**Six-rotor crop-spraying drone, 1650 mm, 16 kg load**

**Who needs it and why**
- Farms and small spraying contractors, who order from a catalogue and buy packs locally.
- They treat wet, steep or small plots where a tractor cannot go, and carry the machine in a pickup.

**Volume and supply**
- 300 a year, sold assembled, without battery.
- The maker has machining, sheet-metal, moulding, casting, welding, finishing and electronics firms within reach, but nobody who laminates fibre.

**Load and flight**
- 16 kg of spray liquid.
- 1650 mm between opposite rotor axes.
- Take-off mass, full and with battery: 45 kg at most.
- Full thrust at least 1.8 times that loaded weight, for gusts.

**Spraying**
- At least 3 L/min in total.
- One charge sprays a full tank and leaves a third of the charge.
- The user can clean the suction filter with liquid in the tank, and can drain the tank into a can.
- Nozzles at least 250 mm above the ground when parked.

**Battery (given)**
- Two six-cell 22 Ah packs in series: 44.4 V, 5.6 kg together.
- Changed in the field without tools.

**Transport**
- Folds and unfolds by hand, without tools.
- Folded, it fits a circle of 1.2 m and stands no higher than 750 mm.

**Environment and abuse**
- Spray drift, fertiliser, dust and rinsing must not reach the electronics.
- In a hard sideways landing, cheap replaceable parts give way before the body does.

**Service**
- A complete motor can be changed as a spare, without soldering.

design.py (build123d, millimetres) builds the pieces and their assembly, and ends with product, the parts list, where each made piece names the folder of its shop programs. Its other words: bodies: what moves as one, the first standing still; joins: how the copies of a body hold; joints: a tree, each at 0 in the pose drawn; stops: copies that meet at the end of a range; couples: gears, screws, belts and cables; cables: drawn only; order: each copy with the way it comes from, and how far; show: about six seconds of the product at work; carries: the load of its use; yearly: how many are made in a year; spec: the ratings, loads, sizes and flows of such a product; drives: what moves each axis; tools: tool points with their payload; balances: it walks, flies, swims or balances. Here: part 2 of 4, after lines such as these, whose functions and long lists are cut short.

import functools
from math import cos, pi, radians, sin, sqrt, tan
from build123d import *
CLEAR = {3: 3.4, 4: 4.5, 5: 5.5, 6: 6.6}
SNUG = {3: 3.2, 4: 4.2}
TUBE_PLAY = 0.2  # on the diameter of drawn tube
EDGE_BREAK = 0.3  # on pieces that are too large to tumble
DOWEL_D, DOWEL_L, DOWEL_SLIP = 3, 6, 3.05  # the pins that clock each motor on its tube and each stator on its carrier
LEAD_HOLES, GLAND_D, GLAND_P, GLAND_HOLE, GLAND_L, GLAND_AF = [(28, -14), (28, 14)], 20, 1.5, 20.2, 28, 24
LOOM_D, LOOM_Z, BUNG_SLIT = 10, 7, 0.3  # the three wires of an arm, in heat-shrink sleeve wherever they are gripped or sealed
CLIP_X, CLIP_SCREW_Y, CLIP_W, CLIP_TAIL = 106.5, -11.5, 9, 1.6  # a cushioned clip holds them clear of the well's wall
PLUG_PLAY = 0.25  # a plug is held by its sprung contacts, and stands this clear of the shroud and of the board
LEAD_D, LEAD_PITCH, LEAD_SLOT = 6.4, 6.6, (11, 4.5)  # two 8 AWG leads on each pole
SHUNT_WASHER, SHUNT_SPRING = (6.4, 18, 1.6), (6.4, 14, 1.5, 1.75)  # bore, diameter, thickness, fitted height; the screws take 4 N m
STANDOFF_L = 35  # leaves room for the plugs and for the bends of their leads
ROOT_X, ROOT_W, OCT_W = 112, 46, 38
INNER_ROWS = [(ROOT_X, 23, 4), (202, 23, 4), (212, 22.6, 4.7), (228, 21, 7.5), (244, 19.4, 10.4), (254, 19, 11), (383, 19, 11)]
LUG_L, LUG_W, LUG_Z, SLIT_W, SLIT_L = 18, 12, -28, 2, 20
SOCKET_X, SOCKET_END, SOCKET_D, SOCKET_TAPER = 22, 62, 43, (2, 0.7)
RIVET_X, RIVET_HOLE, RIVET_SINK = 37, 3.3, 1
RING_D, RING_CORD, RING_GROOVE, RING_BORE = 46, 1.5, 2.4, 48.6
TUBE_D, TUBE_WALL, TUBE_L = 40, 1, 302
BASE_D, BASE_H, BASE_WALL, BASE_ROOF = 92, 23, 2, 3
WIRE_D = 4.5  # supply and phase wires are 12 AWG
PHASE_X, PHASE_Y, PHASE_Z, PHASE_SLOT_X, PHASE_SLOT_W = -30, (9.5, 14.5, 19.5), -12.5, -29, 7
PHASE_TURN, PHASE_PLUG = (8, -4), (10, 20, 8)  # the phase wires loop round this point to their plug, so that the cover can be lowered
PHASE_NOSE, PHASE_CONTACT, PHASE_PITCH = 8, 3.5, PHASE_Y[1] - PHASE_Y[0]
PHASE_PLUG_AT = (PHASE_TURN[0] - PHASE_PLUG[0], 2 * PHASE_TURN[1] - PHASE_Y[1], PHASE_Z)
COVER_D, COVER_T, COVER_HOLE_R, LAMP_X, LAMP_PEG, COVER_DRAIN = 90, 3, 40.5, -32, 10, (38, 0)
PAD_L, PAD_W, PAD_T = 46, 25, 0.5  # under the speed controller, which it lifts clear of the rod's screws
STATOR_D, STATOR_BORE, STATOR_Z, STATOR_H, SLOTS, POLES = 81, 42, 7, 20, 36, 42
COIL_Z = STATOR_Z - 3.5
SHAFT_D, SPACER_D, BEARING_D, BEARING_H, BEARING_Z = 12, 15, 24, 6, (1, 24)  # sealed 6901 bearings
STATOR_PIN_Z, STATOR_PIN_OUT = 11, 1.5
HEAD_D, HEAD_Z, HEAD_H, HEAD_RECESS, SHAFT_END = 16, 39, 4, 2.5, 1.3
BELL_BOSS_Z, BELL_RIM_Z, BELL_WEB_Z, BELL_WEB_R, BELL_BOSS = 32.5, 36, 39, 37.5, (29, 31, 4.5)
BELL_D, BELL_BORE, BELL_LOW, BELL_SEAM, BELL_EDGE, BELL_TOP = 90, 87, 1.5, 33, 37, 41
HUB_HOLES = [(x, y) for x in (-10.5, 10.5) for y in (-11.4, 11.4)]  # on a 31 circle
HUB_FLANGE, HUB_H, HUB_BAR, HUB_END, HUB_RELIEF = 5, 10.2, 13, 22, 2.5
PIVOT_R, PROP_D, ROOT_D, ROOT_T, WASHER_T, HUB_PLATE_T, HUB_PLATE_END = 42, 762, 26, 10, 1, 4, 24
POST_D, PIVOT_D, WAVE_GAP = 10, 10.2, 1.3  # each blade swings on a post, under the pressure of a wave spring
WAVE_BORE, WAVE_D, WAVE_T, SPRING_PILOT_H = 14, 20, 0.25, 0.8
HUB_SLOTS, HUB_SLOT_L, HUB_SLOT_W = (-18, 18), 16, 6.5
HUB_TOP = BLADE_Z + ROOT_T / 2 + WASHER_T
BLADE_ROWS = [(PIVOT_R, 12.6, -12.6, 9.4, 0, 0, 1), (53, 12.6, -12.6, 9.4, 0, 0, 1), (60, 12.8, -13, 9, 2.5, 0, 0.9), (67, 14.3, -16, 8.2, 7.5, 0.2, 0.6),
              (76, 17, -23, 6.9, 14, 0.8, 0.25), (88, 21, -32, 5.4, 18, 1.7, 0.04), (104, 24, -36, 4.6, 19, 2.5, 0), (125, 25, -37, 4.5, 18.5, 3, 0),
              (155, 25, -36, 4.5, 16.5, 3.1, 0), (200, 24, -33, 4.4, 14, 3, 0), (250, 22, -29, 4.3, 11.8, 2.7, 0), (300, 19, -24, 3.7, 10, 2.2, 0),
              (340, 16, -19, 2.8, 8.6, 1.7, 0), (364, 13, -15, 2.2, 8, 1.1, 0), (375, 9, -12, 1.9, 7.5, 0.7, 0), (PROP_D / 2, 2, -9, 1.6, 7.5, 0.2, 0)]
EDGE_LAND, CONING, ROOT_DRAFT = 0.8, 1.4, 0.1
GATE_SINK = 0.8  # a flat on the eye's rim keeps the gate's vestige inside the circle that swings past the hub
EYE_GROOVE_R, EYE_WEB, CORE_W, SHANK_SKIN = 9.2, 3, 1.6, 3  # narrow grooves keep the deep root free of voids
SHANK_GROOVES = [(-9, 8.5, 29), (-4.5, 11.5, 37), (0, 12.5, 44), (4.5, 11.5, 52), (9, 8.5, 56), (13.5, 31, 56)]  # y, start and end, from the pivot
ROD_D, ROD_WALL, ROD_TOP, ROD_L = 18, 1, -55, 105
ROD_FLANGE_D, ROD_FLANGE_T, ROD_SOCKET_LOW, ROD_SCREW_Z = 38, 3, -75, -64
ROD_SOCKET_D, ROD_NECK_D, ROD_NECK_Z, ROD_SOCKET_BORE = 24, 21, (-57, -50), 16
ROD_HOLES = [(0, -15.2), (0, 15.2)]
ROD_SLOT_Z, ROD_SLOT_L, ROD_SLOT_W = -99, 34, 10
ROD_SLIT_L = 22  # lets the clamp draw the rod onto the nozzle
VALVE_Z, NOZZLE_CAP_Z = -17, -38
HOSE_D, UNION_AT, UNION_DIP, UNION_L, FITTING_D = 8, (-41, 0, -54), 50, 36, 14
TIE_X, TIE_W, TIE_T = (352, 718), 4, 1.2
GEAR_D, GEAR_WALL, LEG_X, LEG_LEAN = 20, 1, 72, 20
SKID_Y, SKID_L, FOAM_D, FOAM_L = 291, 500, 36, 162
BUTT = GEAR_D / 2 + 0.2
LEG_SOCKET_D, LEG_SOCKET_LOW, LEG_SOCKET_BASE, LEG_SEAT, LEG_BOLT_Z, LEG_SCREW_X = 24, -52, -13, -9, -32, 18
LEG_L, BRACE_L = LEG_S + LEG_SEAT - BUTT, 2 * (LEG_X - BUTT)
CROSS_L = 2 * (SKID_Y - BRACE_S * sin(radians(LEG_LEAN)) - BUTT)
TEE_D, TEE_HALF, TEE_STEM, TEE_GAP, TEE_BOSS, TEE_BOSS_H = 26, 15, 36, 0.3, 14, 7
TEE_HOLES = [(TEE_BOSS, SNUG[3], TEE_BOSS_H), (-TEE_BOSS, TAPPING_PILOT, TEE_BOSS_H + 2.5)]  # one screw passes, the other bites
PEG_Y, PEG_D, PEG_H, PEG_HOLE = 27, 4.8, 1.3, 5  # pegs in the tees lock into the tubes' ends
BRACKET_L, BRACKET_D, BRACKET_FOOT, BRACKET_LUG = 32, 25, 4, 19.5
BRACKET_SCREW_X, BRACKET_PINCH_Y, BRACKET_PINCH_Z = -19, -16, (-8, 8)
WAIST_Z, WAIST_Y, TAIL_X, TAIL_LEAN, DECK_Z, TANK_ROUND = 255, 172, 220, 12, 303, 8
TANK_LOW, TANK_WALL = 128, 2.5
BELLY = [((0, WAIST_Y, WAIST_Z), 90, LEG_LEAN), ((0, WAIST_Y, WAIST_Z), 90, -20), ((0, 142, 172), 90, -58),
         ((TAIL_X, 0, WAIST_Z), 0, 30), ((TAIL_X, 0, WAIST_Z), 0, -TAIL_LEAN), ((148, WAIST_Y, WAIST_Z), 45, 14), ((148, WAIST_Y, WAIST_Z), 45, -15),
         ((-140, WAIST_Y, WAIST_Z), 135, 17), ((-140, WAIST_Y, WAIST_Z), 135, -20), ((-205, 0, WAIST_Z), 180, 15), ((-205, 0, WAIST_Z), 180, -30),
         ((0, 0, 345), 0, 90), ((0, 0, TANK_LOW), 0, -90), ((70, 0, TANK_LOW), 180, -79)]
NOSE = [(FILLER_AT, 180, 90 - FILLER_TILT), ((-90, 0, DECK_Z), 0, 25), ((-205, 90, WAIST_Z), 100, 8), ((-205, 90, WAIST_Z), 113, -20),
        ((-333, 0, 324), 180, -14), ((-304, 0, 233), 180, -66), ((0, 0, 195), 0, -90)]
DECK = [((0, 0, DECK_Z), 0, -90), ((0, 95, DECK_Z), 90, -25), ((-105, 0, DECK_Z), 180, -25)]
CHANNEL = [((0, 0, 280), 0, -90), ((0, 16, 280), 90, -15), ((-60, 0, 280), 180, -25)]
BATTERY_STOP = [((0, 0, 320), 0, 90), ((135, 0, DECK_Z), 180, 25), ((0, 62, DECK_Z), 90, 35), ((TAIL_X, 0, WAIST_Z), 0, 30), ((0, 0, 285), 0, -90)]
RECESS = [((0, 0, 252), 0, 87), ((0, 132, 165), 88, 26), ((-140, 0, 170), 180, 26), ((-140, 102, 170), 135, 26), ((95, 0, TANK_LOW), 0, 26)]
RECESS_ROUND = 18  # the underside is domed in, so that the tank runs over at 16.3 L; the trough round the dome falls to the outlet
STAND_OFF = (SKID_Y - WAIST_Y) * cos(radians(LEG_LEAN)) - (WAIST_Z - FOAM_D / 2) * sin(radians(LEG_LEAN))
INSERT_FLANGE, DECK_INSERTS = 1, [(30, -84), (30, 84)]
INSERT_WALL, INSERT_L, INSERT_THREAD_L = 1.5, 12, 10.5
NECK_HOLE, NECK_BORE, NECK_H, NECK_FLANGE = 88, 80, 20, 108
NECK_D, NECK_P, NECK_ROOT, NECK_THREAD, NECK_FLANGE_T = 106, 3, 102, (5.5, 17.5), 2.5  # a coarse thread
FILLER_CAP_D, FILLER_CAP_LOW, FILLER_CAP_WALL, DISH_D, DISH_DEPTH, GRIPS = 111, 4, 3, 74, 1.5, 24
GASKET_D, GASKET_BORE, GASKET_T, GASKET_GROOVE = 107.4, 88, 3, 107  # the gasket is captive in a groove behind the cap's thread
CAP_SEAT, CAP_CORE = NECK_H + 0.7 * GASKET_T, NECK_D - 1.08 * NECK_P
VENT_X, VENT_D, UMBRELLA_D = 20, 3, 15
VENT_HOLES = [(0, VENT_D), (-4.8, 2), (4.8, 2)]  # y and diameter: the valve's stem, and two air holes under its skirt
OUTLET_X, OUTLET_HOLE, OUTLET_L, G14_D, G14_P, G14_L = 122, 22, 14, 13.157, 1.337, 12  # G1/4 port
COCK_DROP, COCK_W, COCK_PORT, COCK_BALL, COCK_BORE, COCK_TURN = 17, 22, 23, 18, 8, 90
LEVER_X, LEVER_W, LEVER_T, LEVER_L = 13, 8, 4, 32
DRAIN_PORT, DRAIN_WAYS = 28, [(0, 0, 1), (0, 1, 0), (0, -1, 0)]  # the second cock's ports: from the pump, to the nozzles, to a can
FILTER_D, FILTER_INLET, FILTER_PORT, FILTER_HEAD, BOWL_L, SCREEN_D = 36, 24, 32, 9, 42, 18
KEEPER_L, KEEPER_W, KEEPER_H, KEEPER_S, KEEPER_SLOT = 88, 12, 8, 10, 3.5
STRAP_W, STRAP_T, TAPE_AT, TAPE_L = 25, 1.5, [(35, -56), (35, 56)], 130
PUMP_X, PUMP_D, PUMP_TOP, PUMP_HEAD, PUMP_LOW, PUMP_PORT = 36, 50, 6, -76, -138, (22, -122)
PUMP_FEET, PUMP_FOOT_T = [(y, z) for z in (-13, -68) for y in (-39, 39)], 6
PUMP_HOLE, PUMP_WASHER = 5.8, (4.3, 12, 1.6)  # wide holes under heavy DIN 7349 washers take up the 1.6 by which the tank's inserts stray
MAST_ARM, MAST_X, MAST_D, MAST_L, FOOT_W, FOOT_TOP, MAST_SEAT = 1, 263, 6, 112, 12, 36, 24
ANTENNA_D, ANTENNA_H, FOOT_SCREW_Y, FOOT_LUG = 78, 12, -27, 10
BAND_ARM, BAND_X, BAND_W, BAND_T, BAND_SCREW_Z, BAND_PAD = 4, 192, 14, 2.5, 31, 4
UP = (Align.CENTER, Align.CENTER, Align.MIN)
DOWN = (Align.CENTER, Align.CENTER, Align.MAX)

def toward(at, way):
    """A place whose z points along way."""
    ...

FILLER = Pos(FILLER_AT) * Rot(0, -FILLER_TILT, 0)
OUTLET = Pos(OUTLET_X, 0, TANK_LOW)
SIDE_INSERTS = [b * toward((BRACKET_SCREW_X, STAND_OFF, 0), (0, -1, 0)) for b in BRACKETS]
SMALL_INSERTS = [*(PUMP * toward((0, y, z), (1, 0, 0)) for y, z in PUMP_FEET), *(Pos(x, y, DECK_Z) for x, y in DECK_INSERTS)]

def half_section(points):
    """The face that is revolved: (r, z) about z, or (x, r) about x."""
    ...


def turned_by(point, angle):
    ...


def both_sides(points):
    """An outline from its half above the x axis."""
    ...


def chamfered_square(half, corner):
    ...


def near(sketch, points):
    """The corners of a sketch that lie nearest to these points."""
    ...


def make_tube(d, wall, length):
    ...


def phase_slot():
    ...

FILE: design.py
def make_bearing_spacer():
    return make_tube(SPACER_D, (SPACER_D - SHAFT_D) / 2 - 0.1, BEARING_Z[1] - BEARING_Z[0] - BEARING_H)


def make_bell_cap():  # each finished bell is spun and balanced to G6.3, with epoxy in the hollow under this cap
    r, spigot, bore, low = BELL_D / 2, BELL_BORE / 2 - 0.03, SHAFT_D / 2, BEARING_Z[1] + BEARING_H
    with BuildPart() as cap:
        revolve(half_section([(bore, low), (7.7, low), (7.7, BELL_BOSS_Z), (12, BELL_BOSS_Z), (12, BELL_WEB_Z), (BELL_WEB_R, BELL_WEB_Z), (BELL_WEB_R, BELL_RIM_Z),
                              (spigot - 2, BELL_RIM_Z), (spigot - 2, low), (spigot - 0.4, low), (spigot, low + 0.4), (spigot, BELL_SEAM), (r - 0.6, BELL_SEAM),
                              (r, BELL_SEAM + 0.6), (r, BELL_EDGE), (r - 1, BELL_EDGE + 1), (36, BELL_TOP), (HEAD_D / 2, BELL_TOP), (HEAD_D / 2, HEAD_Z),
                              (bore + 0.5, HEAD_Z), (bore, HEAD_Z - 0.5)]), Axis.Z)
        with BuildSketch(Plane.XY.offset(BELL_BOSS_Z)):  # the boss for the hub's screws
            RectangleRounded(*BELL_BOSS)
            Circle(HEAD_D / 2 + 1, mode=Mode.SUBTRACT)
        extrude(amount=BELL_WEB_Z - BELL_BOSS_Z)
        with Locations(*HUB_HOLES):
            Cylinder(3 / 2, BELL_TOP, align=UP, mode=Mode.SUBTRACT)
    return cap.part


def make_flux_ring():
    r, bore = BELL_D / 2, BELL_BORE / 2
    with BuildPart() as ring:
        revolve(half_section([(bore, BELL_LOW), (r - 0.4, BELL_LOW), (r, BELL_LOW + 0.4), (r, BELL_SEAM - 0.4), (r - 0.4, BELL_SEAM), (bore + 0.3, BELL_SEAM),
                              (bore, BELL_SEAM - 0.3)]), Axis.Z)
    return ring.part


def make_propeller_hub():
    web = PIVOT_R - ROOT_D / 2 - 0.3  # its ends stop the blades
    with BuildSketch(Plane.XY.offset(BELL_TOP)) as bar:
        Rectangle(2 * PIVOT_R, HUB_BAR)
        with GridLocations(2 * PIVOT_R, 0, 2, 1):
            Circle(HUB_END / 2)
        fillet([v for v in bar.vertices() if abs(abs(v.Y) - HUB_BAR / 2) < 0.01], 5)
    with BuildSketch(Plane.XY.offset(BELL_TOP)) as flange:
        x, y = HUB_HOLES[-1]
        half = [(-web, HUB_BAR / 2), (-x - 10, HUB_BAR / 2), (-x - 3, y + 4.5), (x + 3, y + 4.5), (x + 10, HUB_BAR / 2), (web, HUB_BAR / 2)]
        Polygon(*both_sides(half), align=None)
        fillet(near(flange, both_sides(half[1:-1])), 5)
    with BuildPart() as hub:
        extrude(bar.sketch, amount=HUB_H)
        extrude(flange.sketch, amount=HUB_FLANGE)
        with Locations((0, 0, BELL_TOP)):
            Box(2 * web, HUB_BAR, HUB_TOP - BELL_TOP, align=UP)
            Cylinder(HEAD_D / 2, HEAD_RECESS, align=UP, mode=Mode.SUBTRACT)
            with GridLocations(2 * PIVOT_R, 0, 2, 1):
                Cylinder(POST_D / 2, HUB_TOP - BELL_TOP, align=UP)
                Cylinder(WAVE_BORE / 2 - 0.2, HUB_H + SPRING_PILOT_H, align=UP)
            with GridLocations(2 * (web + 15), 0, 2, 1):  # the ends stand clear of the bell
                Box(30, ROOT_D, HUB_RELIEF, align=UP, mode=Mode.SUBTRACT)
        with BuildSketch(Plane.XY.offset(BELL_TOP + HUB_FLANGE)):
            with Locations(*((x, 0) for x in HUB_SLOTS)):
                SlotOverall(HUB_SLOT_L, HUB_SLOT_W)
        extrude(amount=HUB_TOP, mode=Mode.SUBTRACT)
        with BuildSketch():
            with Locations(*HUB_HOLES):
                Circle(CLEAR[3] / 2)
            with GridLocations(2 * PIVOT_R, 0, 2, 1):
                Circle(6 / 2)
        extrude(amount=HUB_TOP, mode=Mode.SUBTRACT)
    return hub.part


def make_hub_plate():
    with BuildPart() as plate:
        with BuildSketch() as plan:
            Rectangle(2 * PIVOT_R, 16)
            Circle(10.5)
            with GridLocations(2 * PIVOT_R, 0, 2, 1):
                Circle(HUB_PLATE_END / 2)
            fillet([v for v in plan.vertices() if abs(abs(v.Y) - 8) < 0.01], 6)
            Circle(4, mode=Mode.SUBTRACT)
            with Locations(*((x, 0) for x in HUB_SLOTS)):
                SlotOverall(HUB_SLOT_L, HUB_SLOT_W, mode=Mode.SUBTRACT)
            with GridLocations(2 * PIVOT_R, 0, 2, 1):
                Circle(CLEAR[6] / 2, mode=Mode.SUBTRACT)
        extrude(amount=HUB_PLATE_T)
    return plate.part


def blade_rise(radius):
    return (sqrt(max(radius - BLADE_ROWS[1][0], 0) ** 2 + 30 ** 2) - 30) * tan(radians(CONING))


def blade_point(row, t, side):
    """On the upper (1) or lower (-1) side of a row, at t of its chord. The section is thickest at a fifth, which keeps its mass near its lift."""
    radius, lead, trail, thick, pitch, camber, oval = row
    wing = sqrt(t) * (1 - t) ** 2 / 0.286 * (thick - EDGE_LAND / 5)
    shank = (1 - abs(2 * t - 1) ** 3) ** 0.4 * (thick - EDGE_LAND / 2)
    swell, y = wing + (shank - wing) * oval, lead + (trail - lead) * t
    return radius - PIVOT_R, y, blade_rise(radius) + y * tan(radians(pitch)) + camber * (4 * t * (1 - t) - 2 / 3) + side * (swell + t * EDGE_LAND) / 2


def aerofoil(row):
    """A section with a round nose, a hollow underside and a land at its trailing edge."""
    steps = [(1 - cos(pi * k / 10)) / 2 for k in range(11)]
    points = [*(blade_point(row, t, 1) for t in steps[::-1]), *(blade_point(row, t, -1) for t in steps[1:])]
    return Face(Wire([Edge.make_spline(points, parameters=list(range(len(points)))), Edge.make_line(points[-1], points[0])]))


def under_skin(row):
    """What lies below a section's upper skin."""
    top = [Vector(blade_point(row, t, 1)) - (0, 0, SHANK_SKIN) for t in (0.03, 0.1, 0.2, 0.35, 0.5, 0.65, 0.8, 0.95)]
    low = [Vector(p.X, p.Y, -3 * ROOT_T) for p in (top[-1], top[0])]
    return Face(Wire([Edge.make_spline(top, parameters=list(range(len(top)))), *Wire.make_polygon([top[-1], *low, top[0]], close=False).edges()]))


def blade_stations():
    """The rows at close steps, on curves that never overshoot them."""
    rates = [[(v - u) / (b[0] - a[0]) for u, v in zip(a, b)] for a, b in zip(BLADE_ROWS, BLADE_ROWS[1:])]
    slopes = [rates[0], *([2 * p * q / (p + q) if p * q > 0 else 0 for p, q in zip(a, b)] for a, b in zip(rates, rates[1:])), rates[-1]]
    rows = []
    for a, b, m, n in zip(BLADE_ROWS, BLADE_ROWS[1:], slopes, slopes[1:]):
        h = b[0] - a[0]
        count = round(h / min(a[0] / 12, 12) + 0.4)
        for t in (k / count for k in range(count)):
            rows.append([(1 + 2 * t) * (1 - t) ** 2 * u + t * (1 - t) ** 2 * h * p + t * t * (3 - 2 * t) * v + t * t * (t - 1) * h * q
                         for u, v, p, q in zip(a, b, m, n)])
    return [*rows, BLADE_ROWS[-1]]


@functools.cache
def blade_body():
    """The eye's thickness runs on into the shank, and tapers into the aerofoil without a step."""
    with BuildPart() as body:
        for z, draft in ((-ROOT_T / 2, ROOT_DRAFT), (0, 0), (ROOT_T / 2, ROOT_DRAFT)):
            with BuildSketch(Plane.XY.offset(z)):
                Circle(ROOT_D / 2 - draft)
                with Locations((GATE_SINK + draft - ROOT_D / 2, 0)):
                    Rectangle(ROOT_D, ROOT_D, align=(Align.MAX, Align.CENTER), mode=Mode.SUBTRACT)
        loft(ruled=True)
        loft([aerofoil(row) for row in blade_stations()])
        Cylinder(PIVOT_D / 2, ROOT_T, mode=Mode.SUBTRACT)
        for side in (-1, 1):  # under the washers
            revolve(half_section([(EYE_GROOVE_R + s * (CORE_W / 2 - draft), side * z)
                                  for s, draft, z in ((-1, 0, ROOT_T / 2), (1, 0, ROOT_T / 2), (1, ROOT_DRAFT, EYE_WEB / 2), (-1, ROOT_DRAFT, EYE_WEB / 2))]),
                    Axis.Z, mode=Mode.SUBTRACT)
    return body.part


@functools.cache
def shank_cores():
    """Grooves in the shank's underside. They run lengthwise, and leave it over three quarters of its section."""
    with BuildPart() as cores:
        with BuildSketch(Plane.XY.offset(-ROOT_T)):
            for y, start, end in SHANK_GROOVES:
                with Locations(((start + end) / 2, y)):
                    SlotCenterToCenter(end - start, CORE_W + 0.3)
        extrude(amount=2 * ROOT_T, taper=0.8)
        loft([under_skin(row) for row in blade_stations() if row[0] < 112], mode=Mode.INTERSECT)
    return cores.part


@functools.cache
def make_blade_ccw():
    """The two blades of a rotor are paired by weight and moment, within 0.2%."""
    with BuildPart() as blade:
        add(blade_body())
        add(shank_cores(), mode=Mode.SUBTRACT)
    return blade.part


def make_blade_cw():
    with BuildPart() as blade:
        add(make_blade_ccw())
        mirror(about=Plane.XZ, mode=Mode.REPLACE)
    return blade.part


# Drop rods
def make_rod_socket():
    top, bore, r, neck, way = -BASE_H - COVER_T, (ROD_D + TUBE_PLAY) / 2, ROD_SOCKET_D / 2, ROD_NECK_D / 2, ROD_SOCKET_BORE / 2
    with BuildPart() as socket:
        revolve(half_section([(way, top), (ROD_FLANGE_D / 2, top), (ROD_FLANGE_D / 2, top - ROD_FLANGE_T), (neck, top - ROD_FLANGE_T), (neck, ROD_NECK_Z[1]),
                              (r, ROD_NECK_Z[0]), (r, ROD_SOCKET_LOW + 1), (r - 1, ROD_SOCKET_LOW), (bore + 0.5, ROD_SOCKET_LOW), (bore, ROD_SOCKET_LOW + 0.5),
                              (bore, ROD_TOP), (way, ROD_TOP)]), Axis.Z)
        with Locations((0, 0, top)), Locations(*ROD_HOLES):
            Cylinder(CLEAR[3] / 2, ROD_FLANGE_T, align=DOWN, mode=Mode.SUBTRACT)
        with Locations(toward((0, 0, ROD_SCREW_Z), (0, -1, 0))):
            Cylinder(3 / 2, 15, align=UP, mode=Mode.SUBTRACT)
    return socket.part


def make_drop_rod():
    with BuildPart() as rod:
        with Locations((0, 0, ROD_TOP - ROD_L)):
            add(make_tube(ROD_D, ROD_WALL, ROD_L))
        with BuildSketch(Plane.YZ):
            with Locations((0, ROD_SLOT_Z)):
                SlotOverall(ROD_SLOT_L, ROD_SLOT_W, rotation=90)
            with Locations((0, ROD_TOP - ROD_L)):
                SlotOverall(2 * ROD_SLIT_L, SLIT_W, rotation=90)
        extrude(amount=-ROD_D, mode=Mode.SUBTRACT)
        with Locations(toward((0, 0, ROD_SCREW_Z), (0, -1, 0))):
            Cylinder(SNUG[3] / 2, ROD_D, align=UP, mode=Mode.SUBTRACT)
    return rod.part


# Landing gear
def pegged_tube(length, ends):
    """A tube of the landing gear, cross drilled for the tees' pegs at its start (1) or at both ends (2)."""
    with BuildPart() as tube:
        add(make_tube(GEAR_D, GEAR_WALL, length))
        with Locations(*(toward((0, 0, z), (0, 1, 0)) for z in (PEG_Y - BUTT, length + BUTT - PEG_Y)[:ends])):
            Cylinder(PEG_HOLE / 2, GEAR_D + 2, mode=Mode.SUBTRACT)
    return tube.part


def make_leg():
    with BuildPart() as leg:
        add(pegged_tube(LEG_L, 1))
        with Locations(toward((0, 0, LEG_L - LEG_SEAT + LEG_BOLT_Z), (1, 0, 0))):
            Cylinder(SNUG[4] / 2, GEAR_D + 2, mode=Mode.SUBTRACT)
    return leg.part


def make_skid():
    with BuildPart() as skid:
        add(make_tube(GEAR_D, GEAR_WALL, SKID_L))
        chamfer(skid.edges().filter_by(GeomType.CIRCLE), EDGE_BREAK)
    return skid.part


def make_leg_brace():
    return pegged_tube(BRACE_L, 2)


def make_cross_tube():
    return pegged_tube(CROSS_L, 2)


def make_skid_cushion():
    return make_tube(FOAM_D, (FOAM_D - GEAR_D + 1) / 2, FOAM_L)


def make_leg_socket():
    face = Rot(LEG_LEAN, 0, 0)
    with BuildPart() as socket:
        with BuildSketch(Plane.XY.offset(LEG_SOCKET_BASE)):
            RectangleRounded(2 * LEG_SCREW_X + 12, LEG_SOCKET_D + 2, 6)
        extrude(amount=25)
        split(bisect_by=Plane(face), keep=Keep.BOTTOM)
        with Locations((0, 0, LEG_SOCKET_LOW)):
            Cylinder(LEG_SOCKET_D / 2, LEG_SOCKET_BASE - LEG_SOCKET_LOW, align=UP)
            Cylinder((GEAR_D + TUBE_PLAY) / 2, LEG_SEAT - LEG_SOCKET_LOW, align=UP, mode=Mode.SUBTRACT)
        chamfer(socket.edges().group_by(Axis.Z)[0], 0.5)
        with Locations(toward((0, 0, LEG_BOLT_Z), (1, 0, 0))):
            Cylinder(SNUG[4] / 2, LEG_SOCKET_D + 2, mode=Mode.SUBTRACT)
        with Locations(face), GridLocations(2 * LEG_SCREW_X, 0, 2, 1):
            Cylinder(5 / 2, 40, mode=Mode.SUBTRACT)
    return socket.part


@functools.cache
def tee_body():
    with BuildPart() as body:
        Cylinder(TEE_D / 2, 2 * TEE_HALF + 2, rotation=(0, 90, 0))
        Cylinder(TEE_D / 2 - 0.2, TEE_STEM + 1, rotation=(-90, 0, 0), align=UP)
        with BuildSketch(Plane.XY.offset(TEE_GAP)):
            with Locations((0, -TEE_D)):
                Rectangle(2 * TEE_HALF, TEE_STEM + TEE_D, align=(Align.CENTER, Align.MIN))
        extrude(amount=TEE_D, taper=1, mode=Mode.INTERSECT)
        for x, _, top in TEE_HOLES:
            with Locations((x, TEE_BOSS, TEE_GAP)):
                Cone(3.6, 3.4, top - TEE_GAP, align=UP)
    return body.part


@functools.cache
def tee_room():
    with BuildPart() as room:
        Cylinder(GEAR_D / 2, 2 * TEE_HALF + 20, rotation=(0, 90, 0))
        Cylinder(GEAR_D / 2, TEE_STEM + 10, rotation=(-90, 0, 0), align=UP)
        with Locations((0, PEG_Y, GEAR_D / 2 - PEG_H)):
            Cone(PEG_D / 2 - 0.05, PEG_D / 2, PEG_H, align=UP, mode=Mode.SUBTRACT)
    return room.part


def make_tee_half():
    with BuildPart() as half:
        add(tee_body())
        add(tee_room(), mode=Mode.SUBTRACT)
        for x, d, _ in TEE_HOLES:
            with Locations((x, TEE_BOSS, 0)):
                Cylinder(d / 2, TEE_D, mode=Mode.SUBTRACT)
    return half.part

def bracket_section():
    foot = STAND_OFF - INSERT_FLANGE
    with BuildSketch() as section:
        Circle(BRACKET_D / 2)
        Rectangle(6, foot, align=(Align.CENTER, Align.MIN))
        with Locations((8, foot)):
            Rectangle(14 - BRACKET_SCREW_X, BRACKET_FOOT, align=Align.MAX)
        Rectangle(LUG_W, BRACKET_LUG, align=(Align.CENTER, Align.MAX))
        fillet(near(section, [(x, y) for x in (-3, 3) for y in (BRACKET_D / 2, foot - BRACKET_FOOT)]), 2)
        Circle(GEAR_D / 2, mode=Mode.SUBTRACT)
    return section.sketch


def make_tank_bracket():
    with BuildPart() as bracket:
        extrude(bracket_section(), amount=BRACKET_L / 2, both=True)
        Box(SLIT_W, BRACKET_D, BRACKET_L, align=(Align.CENTER, Align.MAX, Align.CENTER), mode=Mode.SUBTRACT)
        with Locations(toward((BRACKET_SCREW_X, STAND_OFF, 0), (0, 1, 0))):
            Cylinder(CLEAR[5] / 2, 16, mode=Mode.SUBTRACT)
        with Locations(*(toward((0, BRACKET_PINCH_Y, z), (1, 0, 0)) for z in BRACKET_PINCH_Z)):
            Cylinder(3 / 2, 14, mode=Mode.SUBTRACT)
            Cylinder(CLEAR[3] / 2, 7, align=UP, mode=Mode.SUBTRACT)
    return bracket.part


# Tank
def faceted(facets, inset):
    with BuildPart() as lump:
        with Locations((0, 0, WAIST_Z)):
            Box(900, 600, 600)
        for (x, y, z), bearing, slope in facets:
            for side in (1, -1) if y else (1,):
                normal = (*turned_by((cos(radians(slope)), 0), side * bearing), sin(radians(slope)))
                split(bisect_by=Plane((x, side * y, z), z_dir=normal).offset(-inset), keep=Keep.BOTTOM)
    return lump.part


@functools.cache
def tank_body(inset):
    with BuildPart() as recess:
        add(faceted(RECESS, RECESS_ROUND - TANK_ROUND))
        offset(amount=RECESS_ROUND, kind=Kind.ARC)
    with BuildPart() as body:
        add(faceted(BELLY, TANK_ROUND))
        add(faceted(NOSE, TANK_ROUND))
        add(faceted(DECK, -TANK_ROUND), mode=Mode.SUBTRACT)
        add(faceted(BATTERY_STOP, TANK_ROUND))
        add(faceted(CHANNEL, -TANK_ROUND), mode=Mode.SUBTRACT)
        add(recess.part, mode=Mode.SUBTRACT)
        offset(amount=TANK_ROUND - inset, kind=Kind.ARC)
    return body.part


def insert_room(d, grow=0):
    """What an insert takes of the tank, or the boss that forms round it."""
    r = d / 2 + INSERT_WALL + grow
    with BuildPart() as room:
        with Locations((0, 0, -grow / 2)):
            Cylinder(r, INSERT_L + grow / 2, align=DOWN)
        if grow:
            fillet(room.edges().group_by(Axis.Z)[0], grow)
            with Locations((0, 0, -grow / 2)):  # the melt fills the corner at its root
                Cone(r, r + grow, grow, align=DOWN)
    return room.part


def make_tank():
    with BuildPart() as tank:
        add(tank_body(0))
        add(tank_body(TANK_WALL), mode=Mode.SUBTRACT)
        for places, d in ((SIDE_INSERTS, 5), (SMALL_INSERTS, 4)):
            with Locations(*places):
                add(insert_room(d, TANK_WALL))
                add(insert_room(d), mode=Mode.SUBTRACT)
        for place, d in ((FILLER, NECK_HOLE), (OUTLET, OUTLET_HOLE)):
            with Locations(place):
                Cylinder(d / 2, 4 * TANK_WALL, mode=Mode.SUBTRACT)
    return tank.part


def make_filler_neck():
    bore, spigot, crest, root, (low, high) = NECK_BORE / 2, NECK_HOLE / 2 - 0.1, NECK_D / 2, NECK_ROOT / 2, NECK_THREAD
    with BuildPart() as neck:
        revolve(half_section([(bore, -TANK_WALL), (spigot - 0.5, -TANK_WALL), (spigot, 0.5 - TANK_WALL), (spigot, 0), (NECK_FLANGE / 2, 0),
                              (NECK_FLANGE / 2, NECK_FLANGE_T), (root, NECK_FLANGE_T), (root, low), (crest, low), (crest, high),
                              (crest - NECK_H + high, NECK_H), (bore + 5, NECK_H), (bore + 5, 5), (bore, 5)]), Axis.Z)
    return neck.part


@functools.cache
def filler_cap_body():
    r, top, dish = FILLER_CAP_D / 2, CAP_SEAT + FILLER_CAP_WALL, DISH_D / 2
    with BuildPart() as body:
        revolve(half_section([(0, FILLER_CAP_LOW), (r, FILLER_CAP_LOW), (r - 0.4, top), (dish + 2, top), (dish, top - DISH_DEPTH),
                              (0, top - DISH_DEPTH)]), Axis.Z)
        fillet(body.edges().group_by(Axis.Z)[-1].sort_by(SortBy.LENGTH)[-1], 3)
        fillet(body.edges().filter_by(GeomType.CIRCLE).filter_by(lambda e: e.radius < dish + 3), 1.5)
        with Locations((0, 0, FILLER_CAP_LOW)), PolarLocations(r - 1.4, GRIPS):
            Cone(2.1, 1.6, top - FILLER_CAP_LOW - 4, align=UP)
    return body.part


def filler_cap_room():
    dish, core = DISH_D / 2 + 1, CAP_CORE / 2
    with BuildPart() as room:
        revolve(half_section([(0, FILLER_CAP_LOW), (core, FILLER_CAP_LOW), (core - 0.2, CAP_SEAT), (dish + 2, CAP_SEAT), (dish, CAP_SEAT - DISH_DEPTH),
                              (0, CAP_SEAT - DISH_DEPTH)]), Axis.Z)
        fillet(room.edges().filter_by(GeomType.CIRCLE).filter_by(lambda e: e.radius < dish + 3), 0.8)
    return room.part


def make_filler_cap():
    with BuildPart() as cap:
        add(filler_cap_body())
        add(filler_cap_room(), mode=Mode.SUBTRACT)
        Cylinder(NECK_D / 2, NECK_THREAD[1], align=UP, mode=Mode.SUBTRACT)
        with Locations((0, 0, NECK_THREAD[1])):
            add(make_tube(GASKET_GROOVE, (GASKET_GROOVE - GASKET_BORE) / 2, CAP_SEAT - NECK_THREAD[1]), mode=Mode.SUBTRACT)
        for y, d in VENT_HOLES:
            with Locations((VENT_X, y, 0)):
                Cylinder(d / 2, 60, mode=Mode.SUBTRACT)
    return cap.part


def make_cap_gasket():  # closed-cell EPDM foam, which a hand squeezes by 30%
    return make_tube(GASKET_D, (GASKET_D - GASKET_BORE) / 2, GASKET_T)


def make_outlet_boss():
    spigot = OUTLET_HOLE / 2 - 0.1
    with BuildPart() as boss:
        revolve(half_section([(G14_D / 2, TANK_WALL), (spigot - 0.5, TANK_WALL), (spigot, TANK_WALL - 0.5), (spigot, 0), (18, 0), (18, -3), (12, -3),
                              (12, 1 - OUTLET_L), (11, -OUTLET_L), (G14_D / 2, -OUTLET_L)]), Axis.Z)
    return boss.part


def make_strap_keeper():
    with BuildPart() as keeper:
        with BuildSketch(Plane.XZ) as side:
            Polygon((-KEEPER_L / 2, 0), (KEEPER_L / 2, 0), (KEEPER_L / 2, 2), (KEEPER_L / 2 - 12, KEEPER_H), (12 - KEEPER_L / 2, KEEPER_H),
                    (-KEEPER_L / 2, 2), align=None)
            fillet(side.vertices().group_by(Axis.Y)[-1], 10)
            RectangleRounded(STRAP_W + 7, 2 * KEEPER_SLOT, 3.2, mode=Mode.SUBTRACT)
        extrude(amount=KEEPER_W / 2, both=True)
    return keeper.part


# Antenna mast and lamp band
def make_mast_foot():
    half, corner = INNER_ROWS[-1][1:]
    with BuildPart() as foot:
        with BuildSketch(Plane.YZ) as ring:
            Polygon(*chamfered_square(half + BAND_T, corner + 1.5), align=None)
            Rectangle(FOOT_W, FOOT_TOP, align=(Align.CENTER, Align.MIN))
            Rectangle(4 - FOOT_SCREW_Y, FOOT_LUG, align=(Align.MAX, Align.CENTER))
            fillet(near(ring, [(y, half + BAND_T) for y in (-FOOT_W / 2, FOOT_W / 2)] + [(-half - BAND_T, z) for z in (-FOOT_LUG / 2, FOOT_LUG / 2)]), 1.6)
            Polygon(*chamfered_square(half + 0.15, corner), align=None, mode=Mode.SUBTRACT)
            Rectangle(40, SLIT_W + 1, align=(Align.MAX, Align.CENTER), mode=Mode.SUBTRACT)
        extrude(amount=FOOT_W / 2, both=True)
        with Locations((0, 0, MAST_SEAT)):
            Cylinder(MAST_D / 2 + 0.05, FOOT_TOP, align=UP, mode=Mode.SUBTRACT)
        with Locations((0, FOOT_SCREW_Y, 0)):
            Cylinder(3 / 2, 12, mode=Mode.SUBTRACT)
            Cylinder(CLEAR[3] / 2, 6, align=UP, mode=Mode.SUBTRACT)
    return foot.part


def make_mast():
    with BuildPart() as mast:
        Cylinder(MAST_D / 2, MAST_L, align=UP)
    return mast.part


def make_antenna_seat():
    bore = MAST_D / 2 + 0.05
    with BuildPart() as seat:
        revolve(half_section([(bore + 0.3, -12), (5, -12), (6, -11), (6, -1), (15, 1), (15, 3), (2, 3), (2, 0), (bore, 0), (bore, -11.7)]), Axis.Z)
    return seat.part


def make_lamp_band():
    half, corner = INNER_ROWS[0][1:]
    outer = half + BAND_T
    with BuildPart() as band:
        with BuildSketch(Plane.YZ) as ring:
            RectangleRounded(2 * outer, 2 * outer, 6)
            Rectangle(LUG_W, BAND_SCREW_Z + 4, align=(Align.CENTER, Align.MIN))
            Rectangle(outer + BAND_PAD, 16, align=(Align.MIN, Align.CENTER))
            fillet(near(ring, [(y, outer) for y in (-LUG_W / 2, LUG_W / 2)] + [(outer, z) for z in (-8, 8)]), 1.6)
            RectangleRounded(2 * half + 0.5, 2 * half + 0.1, corner, mode=Mode.SUBTRACT)
            Rectangle(SLIT_W + 1, 40, align=(Align.CENTER, Align.MIN), mode=Mode.SUBTRACT)
        extrude(amount=BAND_W / 2, both=True)
        with Locations(toward((0, 0, BAND_SCREW_Z), (0, 1, 0))):
            Cylinder(3 / 2, 14, mode=Mode.SUBTRACT)
            Cylinder(CLEAR[3] / 2, 7, align=UP, mode=Mode.SUBTRACT)
        with Locations(toward((0, half, 0), (0, 1, 0))):
            Cylinder(3 / 2, 8, align=UP, mode=Mode.SUBTRACT)
    return band.part


# Bought fasteners
def make_cap_screw(d, length):
    with BuildPart() as screw:
        Cylinder({3: 5.5, 4: 7, 5: 8.5, 6: 10}[d] / 2, d, align=UP)
        chamfer(screw.edges().group_by(Axis.Z)[-1], d / 12)
        Cylinder(d / 2, length, align=DOWN)
        with BuildSketch(Plane.XY.offset(d)):
            RegularPolygon(0.4 * d, 6, major_radius=False)
        extrude(amount=-0.55 * d, mode=Mode.SUBTRACT)
    return screw.part


def make_blade_bolt():
    with BuildPart() as bolt:
        with BuildSketch():
            RegularPolygon(5, 6, major_radius=False)
        extrude(amount=4)
        revolve(half_section([(0, 0), (6, 0), (6, 3.3), (4.8, 4), (0, 4)]), Axis.Z, mode=Mode.INTERSECT)
        Cylinder(6 / 2, 16, align=DOWN)
    return bolt.part


def make_button_screw(d, length):
    r, h = min(0.95 * d, 5.25), 0.55 * d
    with BuildPart() as screw:
        revolve(half_section([(0, -length), (d / 2, -length), (d / 2, 0), (r, 0), (r, 0.15 * h), (0.85 * r, 0.5 * h), (0.42 * r, h), (0, h)]), Axis.Z)
        with BuildSketch(Plane.XY.offset(h)):
            RegularPolygon(0.31 * d, 6, major_radius=False)
        extrude(amount=-0.6 * h, mode=Mode.SUBTRACT)
    return screw.part


def make_tapping_screw(length):
    with BuildPart() as screw:
        revolve(half_section([(0, -length), (0.3, -length), (1.45, 2.3 - length), (1.45, 0), (2.75, 0), (2.75, 1.4), (1.8, 2.4), (0, 2.4)]), Axis.Z)
    return screw.part


def make_blind_rivet():
    """As set, with its countersunk head a little under the socket's crown."""
    r, head = RIVET_HOLE / 2, 0.2
    under = sqrt((TUBE_D / 2 - TUBE_WALL) ** 2 - (r + 0.7) ** 2) - SOCKET_D / 2
    with BuildPart() as rivet:
        revolve(half_section([(0.9, -head), (r + (RIVET_SINK - head) * tan(radians(60)), -head), (r, -RIVET_SINK), (r, under), (r + 0.7, under),
                              (r + 0.7, under - 1.2), (r - 0.3, under - 2.2), (0, under - 2.2), (0, -1), (0.9, -1)]), Axis.Z)
    return rivet.part


def make_washer(bore, d, thickness):
    return make_tube(d, (d - bore) / 2, thickness)


def make_lock_nut():
    with BuildPart() as nut:
        with BuildSketch():
            RegularPolygon(3.5, 6, major_radius=False)
        extrude(amount=3.2)
        Cylinder(3.2, 5, align=UP)
        Cylinder(2, 5, align=UP, mode=Mode.SUBTRACT)
    return nut.part


def make_standoff():
    with BuildPart() as standoff:
        with BuildSketch():
            RegularPolygon(2.5, 6, major_radius=False)
        extrude(amount=STANDOFF_L)
        Cylinder(1.5, 8, align=DOWN)
        with Locations((0, 0, STANDOFF_L)):
            Cylinder(1.5, 8, align=DOWN, mode=Mode.SUBTRACT)
    return standoff.part


def make_insert(d):
    """A flanged brass insert with a closed end; the tank's wall forms round it."""
    r = d / 2 + INSERT_WALL
    with BuildPart() as insert:
        revolve(half_section([(0, -INSERT_L), (r, -INSERT_L), (r, 0), (r + 1.5, 0), (r + 1.5, INSERT_FLANGE), (d / 2, INSERT_FLANGE), (d / 2, -INSERT_THREAD_L),
                              (0, -INSERT_THREAD_L)]), Axis.Z)
    return insert.part


def make_gland():
    r = GLAND_AF / 2
    with BuildPart() as gland:
        revolve(half_section([(0, -8), (GLAND_D / 2, -8), (GLAND_D / 2, 0), (r - 2.4, 0), (r - 2.4, 5.5), (r - 0.1, 5.5), (r - 0.1, GLAND_L - 6), (r - 2.4, GLAND_L),
                              (0, GLAND_L)]), Axis.Z)
        for z, height in ((0, 3.5), (6, 9)):
            with BuildSketch(Plane.XY.offset(z)):
                RegularPolygon(r, 6, major_radius=False)
            extrude(amount=height)
        Cylinder((LEAD_PITCH + LEAD_D) / 2 + 0.2, 2 * GLAND_L, mode=Mode.SUBTRACT)
    return gland.part


def make_gland_nut():
    with BuildPart() as nut:
        with BuildSketch():
            RegularPolygon(GLAND_AF / 2, 6, major_radius=False)
            Circle(GLAND_D / 2, mode=Mode.SUBTRACT)
        extrude(amount=5)
    return nut.part


def make_wave_spring():
    """As fitted: three crests touch the washer above, three the hub below."""
    def strip(angle):
        low = (WAVE_GAP - WAVE_T) / 2 * (1 + max(-1, min(1.1 * sin(radians(3 * angle)), 1)))
        return Face(Wire.make_polygon([(*turned_by((d / 2, 0), angle), low + z)
                                       for d, z in ((WAVE_BORE, 0), (WAVE_D, 0), (WAVE_D, WAVE_T), (WAVE_BORE, WAVE_T))]))
    with BuildPart() as spring:
        loft([strip(angle) for angle in range(5, 360, 10)], ruled=True)
    return spring.part


def make_disc_spring():
    """As fitted, pressed half way to flat."""
    bore, d, thickness, height = SHUNT_SPRING
    with BuildPart() as spring:
        revolve(half_section([(bore / 2, height - thickness), (d / 2 - 0.3, 0), (d / 2, 0), (d / 2, thickness), (bore / 2 + 0.5, height), (bore / 2, height)]), Axis.Z)
    return spring.part


def make_wire_clip():
    with BuildPart() as clip:
        with BuildSketch(Plane.YZ):
            Rectangle(CLIP_W / 2 - CLIP_SCREW_Y, CLIP_TAIL, align=(Align.MAX, Align.MIN))
            with Locations((0, LOOM_Z)):
                Circle(LOOM_Z)
                Circle(LOOM_D / 2, mode=Mode.SUBTRACT)
        extrude(amount=CLIP_W / 2, both=True)
        with Locations((0, CLIP_SCREW_Y)):
            Cylinder(CLEAR[3] / 2, CLIP_TAIL, align=UP, mode=Mode.SUBTRACT)
    return clip.part


def make_pin(d, length):
    with BuildPart() as pin:
        Cylinder(d / 2, length, align=UP)
        chamfer(pin.edges().filter_by(GeomType.CIRCLE), d / 10)
    return pin.part


def make_o_ring():
    with BuildPart() as ring:
        Torus((RING_D + RING_CORD) / 2, RING_CORD / 2)
    return ring.part


def make_grommet(hole, wall):
    r = hole / 2
    with BuildPart() as grommet:
        revolve(half_section([(r - 1, -1.5), (r + 2, -1.5), (r + 2, 0), (r, 0), (r, wall), (r + 2, wall), (r + 2, wall + 1.5), (r - 1, wall + 1.5)]), Axis.Z)
    return grommet.part


def make_tie(shape):
    """A cable tie round an arm and the hose under it."""
    r = (OCT_W if shape == "inner" else TUBE_D) / 2
    hose = -r - HOSE_D / 2 - 0.3
    with BuildSketch(Plane.YZ) as inside:
        if shape == "inner":
            half, corner = INNER_ROWS[-1][1:]
            Polygon(*chamfered_square(half + 0.1, corner), align=None)
        else:
            Circle(r)
        Polygon((-0.7 * r, -0.7 * r), (0.7 * r, -0.7 * r), (3.5, hose - 4.5), (-3.5, hose - 4.5), align=None)
    with BuildPart() as tie:
        with BuildSketch(Plane.YZ):
            offset(inside.sketch_local, amount=TIE_T)
            with Locations((0, hose - 4.5)):
                Rectangle(6, 5, align=(Align.CENTER, Align.MAX))
            add(inside.sketch_local, mode=Mode.SUBTRACT)
        extrude(amount=TIE_W / 2, both=True)
    return tie.part


def make_lead_tie(d, leads, head):
    """A cable tie round a tube and the leads that lie along it; its head is at this bearing."""
    with BuildSketch() as inside:
        Circle(d / 2)
        for at, lead in leads:
            with Locations(at):
                Circle(lead / 2 + 0.1)
        if leads:
            make_hull()
    reach = inside.sketch.rotate(Axis.Z, -head).bounding_box().max.X
    with BuildPart() as tie:
        with BuildSketch():
            offset(inside.sketch, amount=TIE_T)
            add(inside.sketch, mode=Mode.SUBTRACT)
        extrude(amount=TIE_W / 2, both=True)
        with PolarLocations(reach + TIE_T / 4, 1, start_angle=head):
            Box(5, 5, TIE_W + 2, align=(Align.MIN, Align.CENTER, Align.CENTER))
    return tie.part


# Bought motor parts
def make_stator():
    yoke, tips, pitch = STATOR_BORE / 2 + 5, STATOR_D / 2 - 1.5, pi / SLOTS
    with BuildPart() as stator:
        with BuildSketch(Plane.XY.offset(STATOR_Z)):
            Circle(STATOR_D / 2)
            with PolarLocations(yoke, SLOTS, start_angle=180 / SLOTS):
                Rectangle(16, 1.6, align=(Align.MIN, Align.CENTER), mode=Mode.SUBTRACT)
            Circle(STATOR_BORE / 2, mode=Mode.SUBTRACT)
            Rectangle(STATOR_BORE / 2 + STATOR_PIN_OUT + 0.5, DOWEL_SLIP, align=(Align.MAX, Align.CENTER), mode=Mode.SUBTRACT)  # its keyway
        extrude(amount=STATOR_H)
        with BuildSketch(Plane.XY.offset(COIL_Z)):  # the coils
            with PolarLocations(0, SLOTS):
                Polygon(*both_sides([(yoke + 0.5, yoke * pitch - 0.3), (tips - 0.5, tips * pitch - 0.4)]), align=None)
        extrude(amount=STATOR_H + 7)
    return stator.part


def make_magnet_ring():
    with BuildPart() as ring:
        with BuildSketch(Plane.XY.offset(STATOR_Z - 1)):
            Circle(BELL_BORE / 2 - 0.03)
            Circle(STATOR_D / 2 + 0.5, mode=Mode.SUBTRACT)
            with PolarLocations(STATOR_D / 2, POLES):
                Rectangle(4.6, 1, mode=Mode.SUBTRACT)
        extrude(amount=STATOR_H + 2)
    return ring.part


def make_speed_controller():
    (x, y, z), (_, width, height) = PHASE_PLUG_AT, PHASE_PLUG
    z += BASE_H - PAD_T
    with BuildPart() as controller:
        with BuildSketch():
            with Locations((3, 0)):
                RectangleRounded(50, 44, 6)
        extrude(amount=6)
        with Locations((-22, 0, 0)):  # the potted entry of the supply and throttle wires
            Box(7, 13, 16, align=(Align.MIN, Align.CENTER, Align.MIN))
        with Locations((18, 0, 6)), GridLocations(9, 8, 2, 3):
            Box(6, 6, 1.5, align=UP)
        with Locations((-7, -3, 7.5), (4, -3, 7.5)):
            Cylinder(5, 17, rotation=(90, 0, 0))
        with Locations((x, y, z)):  # the socket for the phase wires
            Box(14, width, height, align=(Align.MAX, Align.CENTER, Align.CENTER))
        with BuildSketch(Plane.YZ.offset(x)):
            with Locations((y, z - height / 2)):
                add(keyed_nose(width, height, 0))
        extrude(amount=-PHASE_NOSE, mode=Mode.SUBTRACT)
        with Locations((x, y, z)):
            add(contacts(len(PHASE_Y), PHASE_PITCH, PHASE_CONTACT, PHASE_NOSE, 2))
    return controller.part


def make_phase_plug():
    _, width, height = PHASE_PLUG
    with BuildPart() as plug:
        Box(*PHASE_PLUG, align=(Align.MIN, Align.CENTER, Align.CENTER))
        with BuildSketch(Plane.YZ):
            with Locations((0, -height / 2)):
                add(keyed_nose(width, height, PLUG_PLAY))
        extrude(amount=2 * PLUG_PLAY - PHASE_NOSE)
        add(contacts(len(PHASE_Y), PHASE_PITCH, PHASE_CONTACT, PHASE_NOSE, 1), mode=Mode.SUBTRACT)
    return plug.part


def make_phase_seal():
    """Sealant that fills the roof's slot round the phase wires, which bend as they pass it."""
    bend = COIL_Z - PHASE_Z
    with BuildPart() as seal:
        extrude(phase_slot(), amount=-BASE_ROOF)
        with Locations(*(toward((PHASE_X + bend, y, COIL_Z), (0, 1, 0)) for y in PHASE_Y)):
            Torus(bend, WIRE_D / 2, mode=Mode.SUBTRACT)
    return seal.part


def make_thermal_pad():
    with BuildPart() as pad:
        Box(PAD_L, PAD_W, PAD_T, align=UP)
    return pad.part


def make_arm_lamp():
    with BuildPart() as lamp:
        Cylinder(9, 9, align=DOWN)
        fillet(lamp.edges().group_by(Axis.Z)[0], 5)
        with PolarLocations(9.4, 12):  # the flutes of its lens
            Cylinder(1.5, 9, align=DOWN, mode=Mode.SUBTRACT)
        Cylinder(LAMP_PEG / 2 - 0.1, COVER_T, align=UP)
    return lamp.part


# Bought spray parts
def make_nozzle_body():
    with BuildPart() as body:
        revolve(half_section([(HOSE_D / 2 + 0.2, 16), (7, 16), (ROD_D / 2 - ROD_WALL, 15), (ROD_D / 2 - ROD_WALL, 0), (10, 0), (10, -27), (8, -29),
                              (8, NOZZLE_CAP_Z - 14), (2, NOZZLE_CAP_Z - 14), (2, 2), (HOSE_D / 2 + 0.2, 2)]), Axis.Z)
        with Locations(toward((5, 0, VALVE_Z), (1, 0, 0))):
            Cylinder(11, 19, align=UP)
    return body.part


def make_valve_cap():
    with BuildPart() as cap:
        revolve(half_section([(11, 0), (14, 0), (14, 15), (12, 17), (9, 17), (8, 29), (6.5, 30), (4, 30), (4, 28.5), (1.5, 28.5), (1.5, 24), (0, 24), (0, 12), (11, 12)]), Axis.Z)
        with PolarLocations(14, 6):
            Box(3, 3, 15, align=UP)
    return cap.part


def make_nozzle_cap():
    with BuildPart() as cap:
        revolve(half_section([(12.5, 0), (15.5, 0), (15.5, -11), (11, -20), (4, -20), (4, -16), (8, -16), (8, -4), (12.5, -4)]), Axis.Z)
        with Locations((0, 0, -22)), PolarLocations(13.5, 2, start_angle=90):
            Box(10, 3.5, 16, align=UP)
        with PolarLocations(11.5, 12):  # ribs in its mouth
            Box(3, 1.6, 4.5, align=DOWN)
    return cap.part


def make_nozzle_tip():
    with BuildPart() as tip:
        revolve(half_section([(2, -14), (7.5, -14), (7.5, -16), (3.9, -16), (3.9, -20.2), (6, -20.2), (5, -28), (0.6, -28), (2, -24)]), Axis.Z)
    return tip.part


def make_rod_clamp():
    with BuildPart() as clamp:
        with BuildSketch():
            Circle(ROD_D / 2 + 2.5)
            with Locations((0, -ROD_D / 2 - 3)):
                RectangleRounded(11, 7, 1.5)
            Circle(ROD_D / 2, mode=Mode.SUBTRACT)
        extrude(amount=8)
        with Locations((0, -ROD_D / 2 - 3.5, 4)):
            Cylinder(2.5, 16, rotation=(0, 90, 0))
    return clamp.part


def make_fitting(ways):
    """The body of a push-in fitting, with a port along each of ways."""
    with BuildPart() as fitting:
        Sphere(FITTING_D / 2 - 1.4)
        with Locations(*(toward((0, 0, 0), way) for way in ways)):
            Cylinder(FITTING_D / 2 - 1.5, 8, align=UP)
            with Locations((0, 0, 6)):
                Cylinder(FITTING_D / 2, UNION_L / 2 - 6, align=UP)
        with Locations(*(toward((0, 0, 0), way) for way in ways)):
            Cylinder(HOSE_D / 2 + 0.2, UNION_L / 2, align=UP, mode=Mode.SUBTRACT)
    return fitting.part


def make_release_collar():
    with BuildPart() as collar:
        revolve(half_section([(HOSE_D / 2 + 0.2, 0), (5.5, 0), (5.5, 1.5), (FITTING_D / 2 + 0.3, 1.5), (FITTING_D / 2 + 0.3, 4),
                              (HOSE_D / 2 + 0.2, 4)]), Axis.Z)
    return collar.part


def g14_male(length):
    """A G1/4 thread that stands on z = 0, over a hexagon on a neck of this length."""
    with BuildPart() as male:
        with Locations((0, 0, -length)):
            Cylinder(G14_D / 2, length + G14_L, align=UP)
        with BuildSketch():
            RegularPolygon(8.5, 6, major_radius=False, rotation=30)
        extrude(amount=-5)
    return male.part


def make_tank_cock():
    """It screws into the tank's outlet. The strainer's port is at +y, the drain's barb at -y."""
    with BuildPart() as cock:
        Box(COCK_W, COCK_W, COCK_W)
        chamfer(cock.edges().filter_by(Axis.X), 2)
        with Locations((0, 0, COCK_DROP)):
            add(g14_male(COCK_DROP))
        with BuildSketch(Plane.XZ):
            RegularPolygon(9, 6, major_radius=False)
        extrude(amount=-COCK_PORT)
        with Locations(toward((0, 0, 0), (0, -1, 0))):
            Cylinder(COCK_BORE / 2 + 1.5, COCK_PORT, align=UP)
            with Locations((0, 0, COCK_PORT)):
                Cone(COCK_BORE / 2 + 2.3, COCK_BORE / 2 + 1, 6, align=UP)
        with Locations(*((COCK_W / 2, y, LEVER_W / 2) for y in (-8, 8))):  # the lever's stops
            Box(LEVER_X + LEVER_T - COCK_W / 2, 4, 4, align=(Align.MIN, Align.CENTER, Align.MIN))
        Sphere(COCK_BALL / 2 + 0.05, mode=Mode.SUBTRACT)
        with Locations(toward((0, 0, 0), (1, 0, 0))):
            Cylinder(LEVER_W / 2 + 0.05, COCK_W, align=UP, mode=Mode.SUBTRACT)
        with Locations(*(toward((0, 0, 0), way) for way in ((0, 0, 1), (0, 1, 0), (0, -1, 0)))):
            Cylinder(COCK_BORE / 2, 2 * COCK_PORT, align=UP, mode=Mode.SUBTRACT)
        with Locations(toward((0, COCK_PORT, 0), (0, 1, 0))):
            Cylinder(G14_D / 2, G14_L + 1, align=DOWN, mode=Mode.SUBTRACT)
    return cock.part


def make_cock_lever():
    """With its stem and ball. Down, the tank feeds the strainer; toward the strainer, it drains; away from it, the tank is shut."""
    with BuildPart() as lever:
        Sphere(COCK_BALL / 2, rotation=(0, 90, 0))
        with Locations(toward((0, 0, 0), (1, 0, 0))):
            Cylinder(LEVER_W / 2, LEVER_X, align=UP)
        with BuildSketch(Plane.YZ.offset(LEVER_X)):
            with Locations((0, -LEVER_L / 2)):
                SlotCenterToCenter(LEVER_L, LEVER_W, rotation=90)
        extrude(amount=LEVER_T)
        with Locations(*(toward(Vector(way) * (1 - COCK_BORE / 2), way) for way in ((0, 0, 1), (0, 1, 0)))):
            Cylinder(COCK_BORE / 2 - 0.1, COCK_BALL, align=UP, mode=Mode.SUBTRACT)
    return lever.part


def make_drain_cock():
    """It hangs in the hose behind the pump. Its lever, like the tank cock's, stops where the pump feeds the nozzles and where it feeds the drain hose."""
    with BuildPart() as cock:
        Box(COCK_W, COCK_W, COCK_W)
        chamfer(cock.edges().filter_by(Axis.X), 2)
        with Locations(*(toward((0, 0, 0), way) for way in DRAIN_WAYS)):
            Cylinder(FITTING_D / 2, DRAIN_PORT, align=UP)
        with Locations((COCK_W / 2, 8, LEVER_W / 2)):
            Box(LEVER_X + LEVER_T - COCK_W / 2, 4, 4, align=(Align.MIN, Align.CENTER, Align.MIN))
        with Locations((COCK_W / 2, -LEVER_W / 2, -8)):
            Box(LEVER_X + LEVER_T - COCK_W / 2, 4, 4, align=(Align.MIN, Align.MAX, Align.CENTER))
        Sphere(COCK_BALL / 2 + 0.05, mode=Mode.SUBTRACT)
        with Locations(toward((0, 0, 0), (1, 0, 0))):
            Cylinder(LEVER_W / 2 + 0.05, COCK_W, align=UP, mode=Mode.SUBTRACT)
        with Locations(*(toward((0, 0, 0), way) for way in DRAIN_WAYS)):
            Cylinder(HOSE_D / 2 + 0.2, DRAIN_PORT, align=UP, mode=Mode.SUBTRACT)
    return cock.part


def make_filter_head():
    """It screws into the cock. The liquid turns into the screen, passes out through it, and leaves at +y."""
    with BuildPart() as head:
        Cylinder(FILTER_D / 2, 2 * FILTER_HEAD, rotation=(0, 90, 0))
        with Locations(toward((0, -FILTER_INLET, 0), (0, -1, 0))):
            add(g14_male(FILTER_INLET))
        with Locations(toward((0, SCREEN_D / 2 + 1, 0), (0, 1, 0))):
            Cylinder(FITTING_D / 2, FILTER_PORT - SCREEN_D / 2 - 1, align=UP)
            Cylinder(HOSE_D / 2 + 0.2, FILTER_PORT, align=UP, mode=Mode.SUBTRACT)
        with Locations(toward((0, 0, 0), (0, -1, 0))):
            Cylinder(COCK_BORE / 2, FILTER_INLET + G14_L, align=UP, mode=Mode.SUBTRACT)
        for y, d in ((0, 12), (12.8, 7)):
            with Locations(toward((4.5, y, 0), (-1, 0, 0))):
                Cylinder(d / 2, 2 * FILTER_HEAD, align=UP, mode=Mode.SUBTRACT)
    return head.part


def make_filter_screen():  # its four windows are covered with 14 square cm of gauze
    with BuildPart() as screen:
        add(make_tube(SCREEN_D, 1, BOWL_L - 1.5))
        with Locations((0, 0, 4)), PolarLocations(0, 2, angular_range=180):
            Box(2 * SCREEN_D, 10.5, BOWL_L - 9.5, align=UP, mode=Mode.SUBTRACT)
    return screen.part


def make_filter_bowl():
    r = FILTER_D / 2
    with BuildPart() as bowl:
        revolve(half_section([(r, 0), (r, BOWL_L - 4), (r - 4, BOWL_L), (0, BOWL_L), (0, BOWL_L - 1.5), (r - 4.6, BOWL_L - 1.5), (r - 1.5, BOWL_L - 4.6),
                              (r - 1.5, 0)]), Axis.Z)
    return bowl.part


def make_strainer():  # its floor's holes are covered with gauze
    r = NECK_BORE / 2
    with BuildPart() as strainer:
        revolve(half_section([(r + 3.5, 7), (r + 3.5, 5), (r - 1, 5), (r - 7, -45), (0, -45), (0, -44), (r - 8, -44), (r - 2, 7)]), Axis.Z)
        with Locations((0, 0, -45)), GridLocations(9, 9, 5, 5):
            Cylinder(2.5, 4, mode=Mode.SUBTRACT)
    return strainer.part


def make_vent_valve():
    low = CAP_SEAT - DISH_DEPTH
    with BuildPart() as valve:
        revolve(half_section([(0, low - 1.5), (UMBRELLA_D / 2, low - 0.5), (UMBRELLA_D / 2, low), (VENT_D / 2, low), (VENT_D / 2, low + FILLER_CAP_WALL),
                              (2.2, low + FILLER_CAP_WALL), (0, low + FILLER_CAP_WALL + 2)]), Axis.Z)
    return valve.part


def make_pump_body():
    r = PUMP_D / 2
    with BuildPart() as pump:
        with Locations((PUMP_X, 0, PUMP_TOP)):
            Cylinder(r, PUMP_TOP - PUMP_HEAD, align=DOWN)
        fillet(pump.edges().group_by(Axis.Z)[-1], 2)
        with BuildSketch(Plane.YZ.offset(9)) as head:
            Polygon((-r - 1, PUMP_HEAD), (r + 1, PUMP_HEAD), (r - 4, PUMP_LOW), (4 - r, PUMP_LOW), align=None)
            fillet(head.vertices().group_by(Axis.Y)[0], 10)
        extrude(amount=PUMP_X + 11)
        for z in sorted({z for _, z in PUMP_FEET}):
            with BuildSketch(Plane.YZ.offset(INSERT_FLANGE)):
                with Locations((0, z)):
                    SlotCenterToCenter(2 * PUMP_FEET[1][0], 19)
            extrude(amount=PUMP_FOOT_T)
            with BuildSketch(Plane.XY.offset(z + 6)):
                Polygon(*both_sides([(INSERT_FLANGE, 33), (PUMP_X - 6, r - 3)]), align=None)
            extrude(amount=3)
        with Locations(*(toward((0, y, z), (1, 0, 0)) for y, z in PUMP_FEET)):
            Cylinder(PUMP_HOLE / 2, 20, mode=Mode.SUBTRACT)
        with Locations(toward((PUMP_X - 6, 0, PUMP_HEAD - 4), (0, 1, 0))):  # the screws that hold the head
            Cylinder(2.7, PUMP_D + 5)
        with Locations(toward((PUMP_PORT[0], 0, PUMP_PORT[1]), (0, 1, 0))):
            Cylinder(5.5, 76)
            Cylinder(HOSE_D / 2 + 0.2, 76, mode=Mode.SUBTRACT)
        with Locations((PUMP_X, 0, PUMP_TOP)), PolarLocations(r - 7, 4, start_angle=20):  # vents
            Box(3, 11, 18, align=DOWN, mode=Mode.SUBTRACT)
        with Locations((PUMP_X, 0, 0)):  # room for the rotor and its eccentric
            add(pump_rotor_room(), mode=Mode.SUBTRACT)
    return pump.part


def pump_rotor_room():
    with BuildPart() as room:
        revolve(half_section([(0, 1), (3.03, 1), (3.03, -9), (18, -9), (18, -14), (15.5, -14), (15.5, -61), (3.03, -61), (3.03, -84), (12, -84), (12, -101),
                              (0, -101)]), Axis.Z)
    return room.part

def make_pump_rotor():
    with BuildPart() as rotor:
        revolve(half_section([(0, 0.8), (3, 0.8), (3, -9.2), (15, -9.2), (15, -60.8), (3, -60.8), (3, -100), (0, -100)]), Axis.Z)
        with Locations((1.5, 0, -92)):
            Cylinder(9.5, 10)
    return rotor.part


def make_pump_cover():
    r, x = PUMP_D / 2, PUMP_X + 20
    with BuildPart() as cover:
        with BuildSketch(Plane.YZ.offset(x)) as face:
            Polygon((-r, PUMP_HEAD - 6), (r, PUMP_HEAD - 6), (r - 4, PUMP_LOW), (4 - r, PUMP_LOW), align=None)
            fillet(face.vertices().group_by(Axis.Y)[0], 10)
        extrude(amount=4)
        with BuildSketch(Plane.YZ.offset(x + 4)):  # valve chambers and their ducts
            with Locations((0, PUMP_HEAD - 19)):
                SlotOverall(32, 15)
            with Locations(*((y, PUMP_HEAD - 37) for y in (-8, 8))):
                SlotOverall(32, 8, rotation=90)
        extrude(amount=4)
        with BuildSketch(Plane.YZ.offset(x + 4)):
            with Locations((0, PUMP_LOW + 4), (-18, PUMP_LOW + 22), (18, PUMP_LOW + 22), (-21, PUMP_HEAD - 10), (21, PUMP_HEAD - 10)):
                Circle(2.7)
        extrude(amount=2)
    return cover.part


def make_pump_lid():
    """It closes the eccentric's chamber, on the side toward the tank."""
    r = PUMP_D / 2
    with BuildPart() as lid:
        with BuildSketch(Plane.YZ.offset(9)) as face:
            Polygon((-r - 1, PUMP_HEAD - 4), (r + 1, PUMP_HEAD - 4), (r - 2, PUMP_HEAD - 34), (2 - r, PUMP_HEAD - 34), align=None)
            fillet(face.vertices(), 3)
        extrude(amount=-7)
    return lid.part


def make_flow_meter():
    with BuildPart() as meter:
        with Locations(toward((0, 0, 0), (0, 1, 0))):
            Cylinder(17, 22, align=UP)
        with Locations(toward((0, 12, -11), (1, 0, 0))):
            Cylinder(6, 58)
            Cylinder(HOSE_D / 2 + 0.2, 58, mode=Mode.SUBTRACT)
        with Locations(*(toward((x, 0, 13), (0, 1, 0)) for x in (-13, 13))):
            Cylinder(3.5, 22, align=UP)
    return meter.part
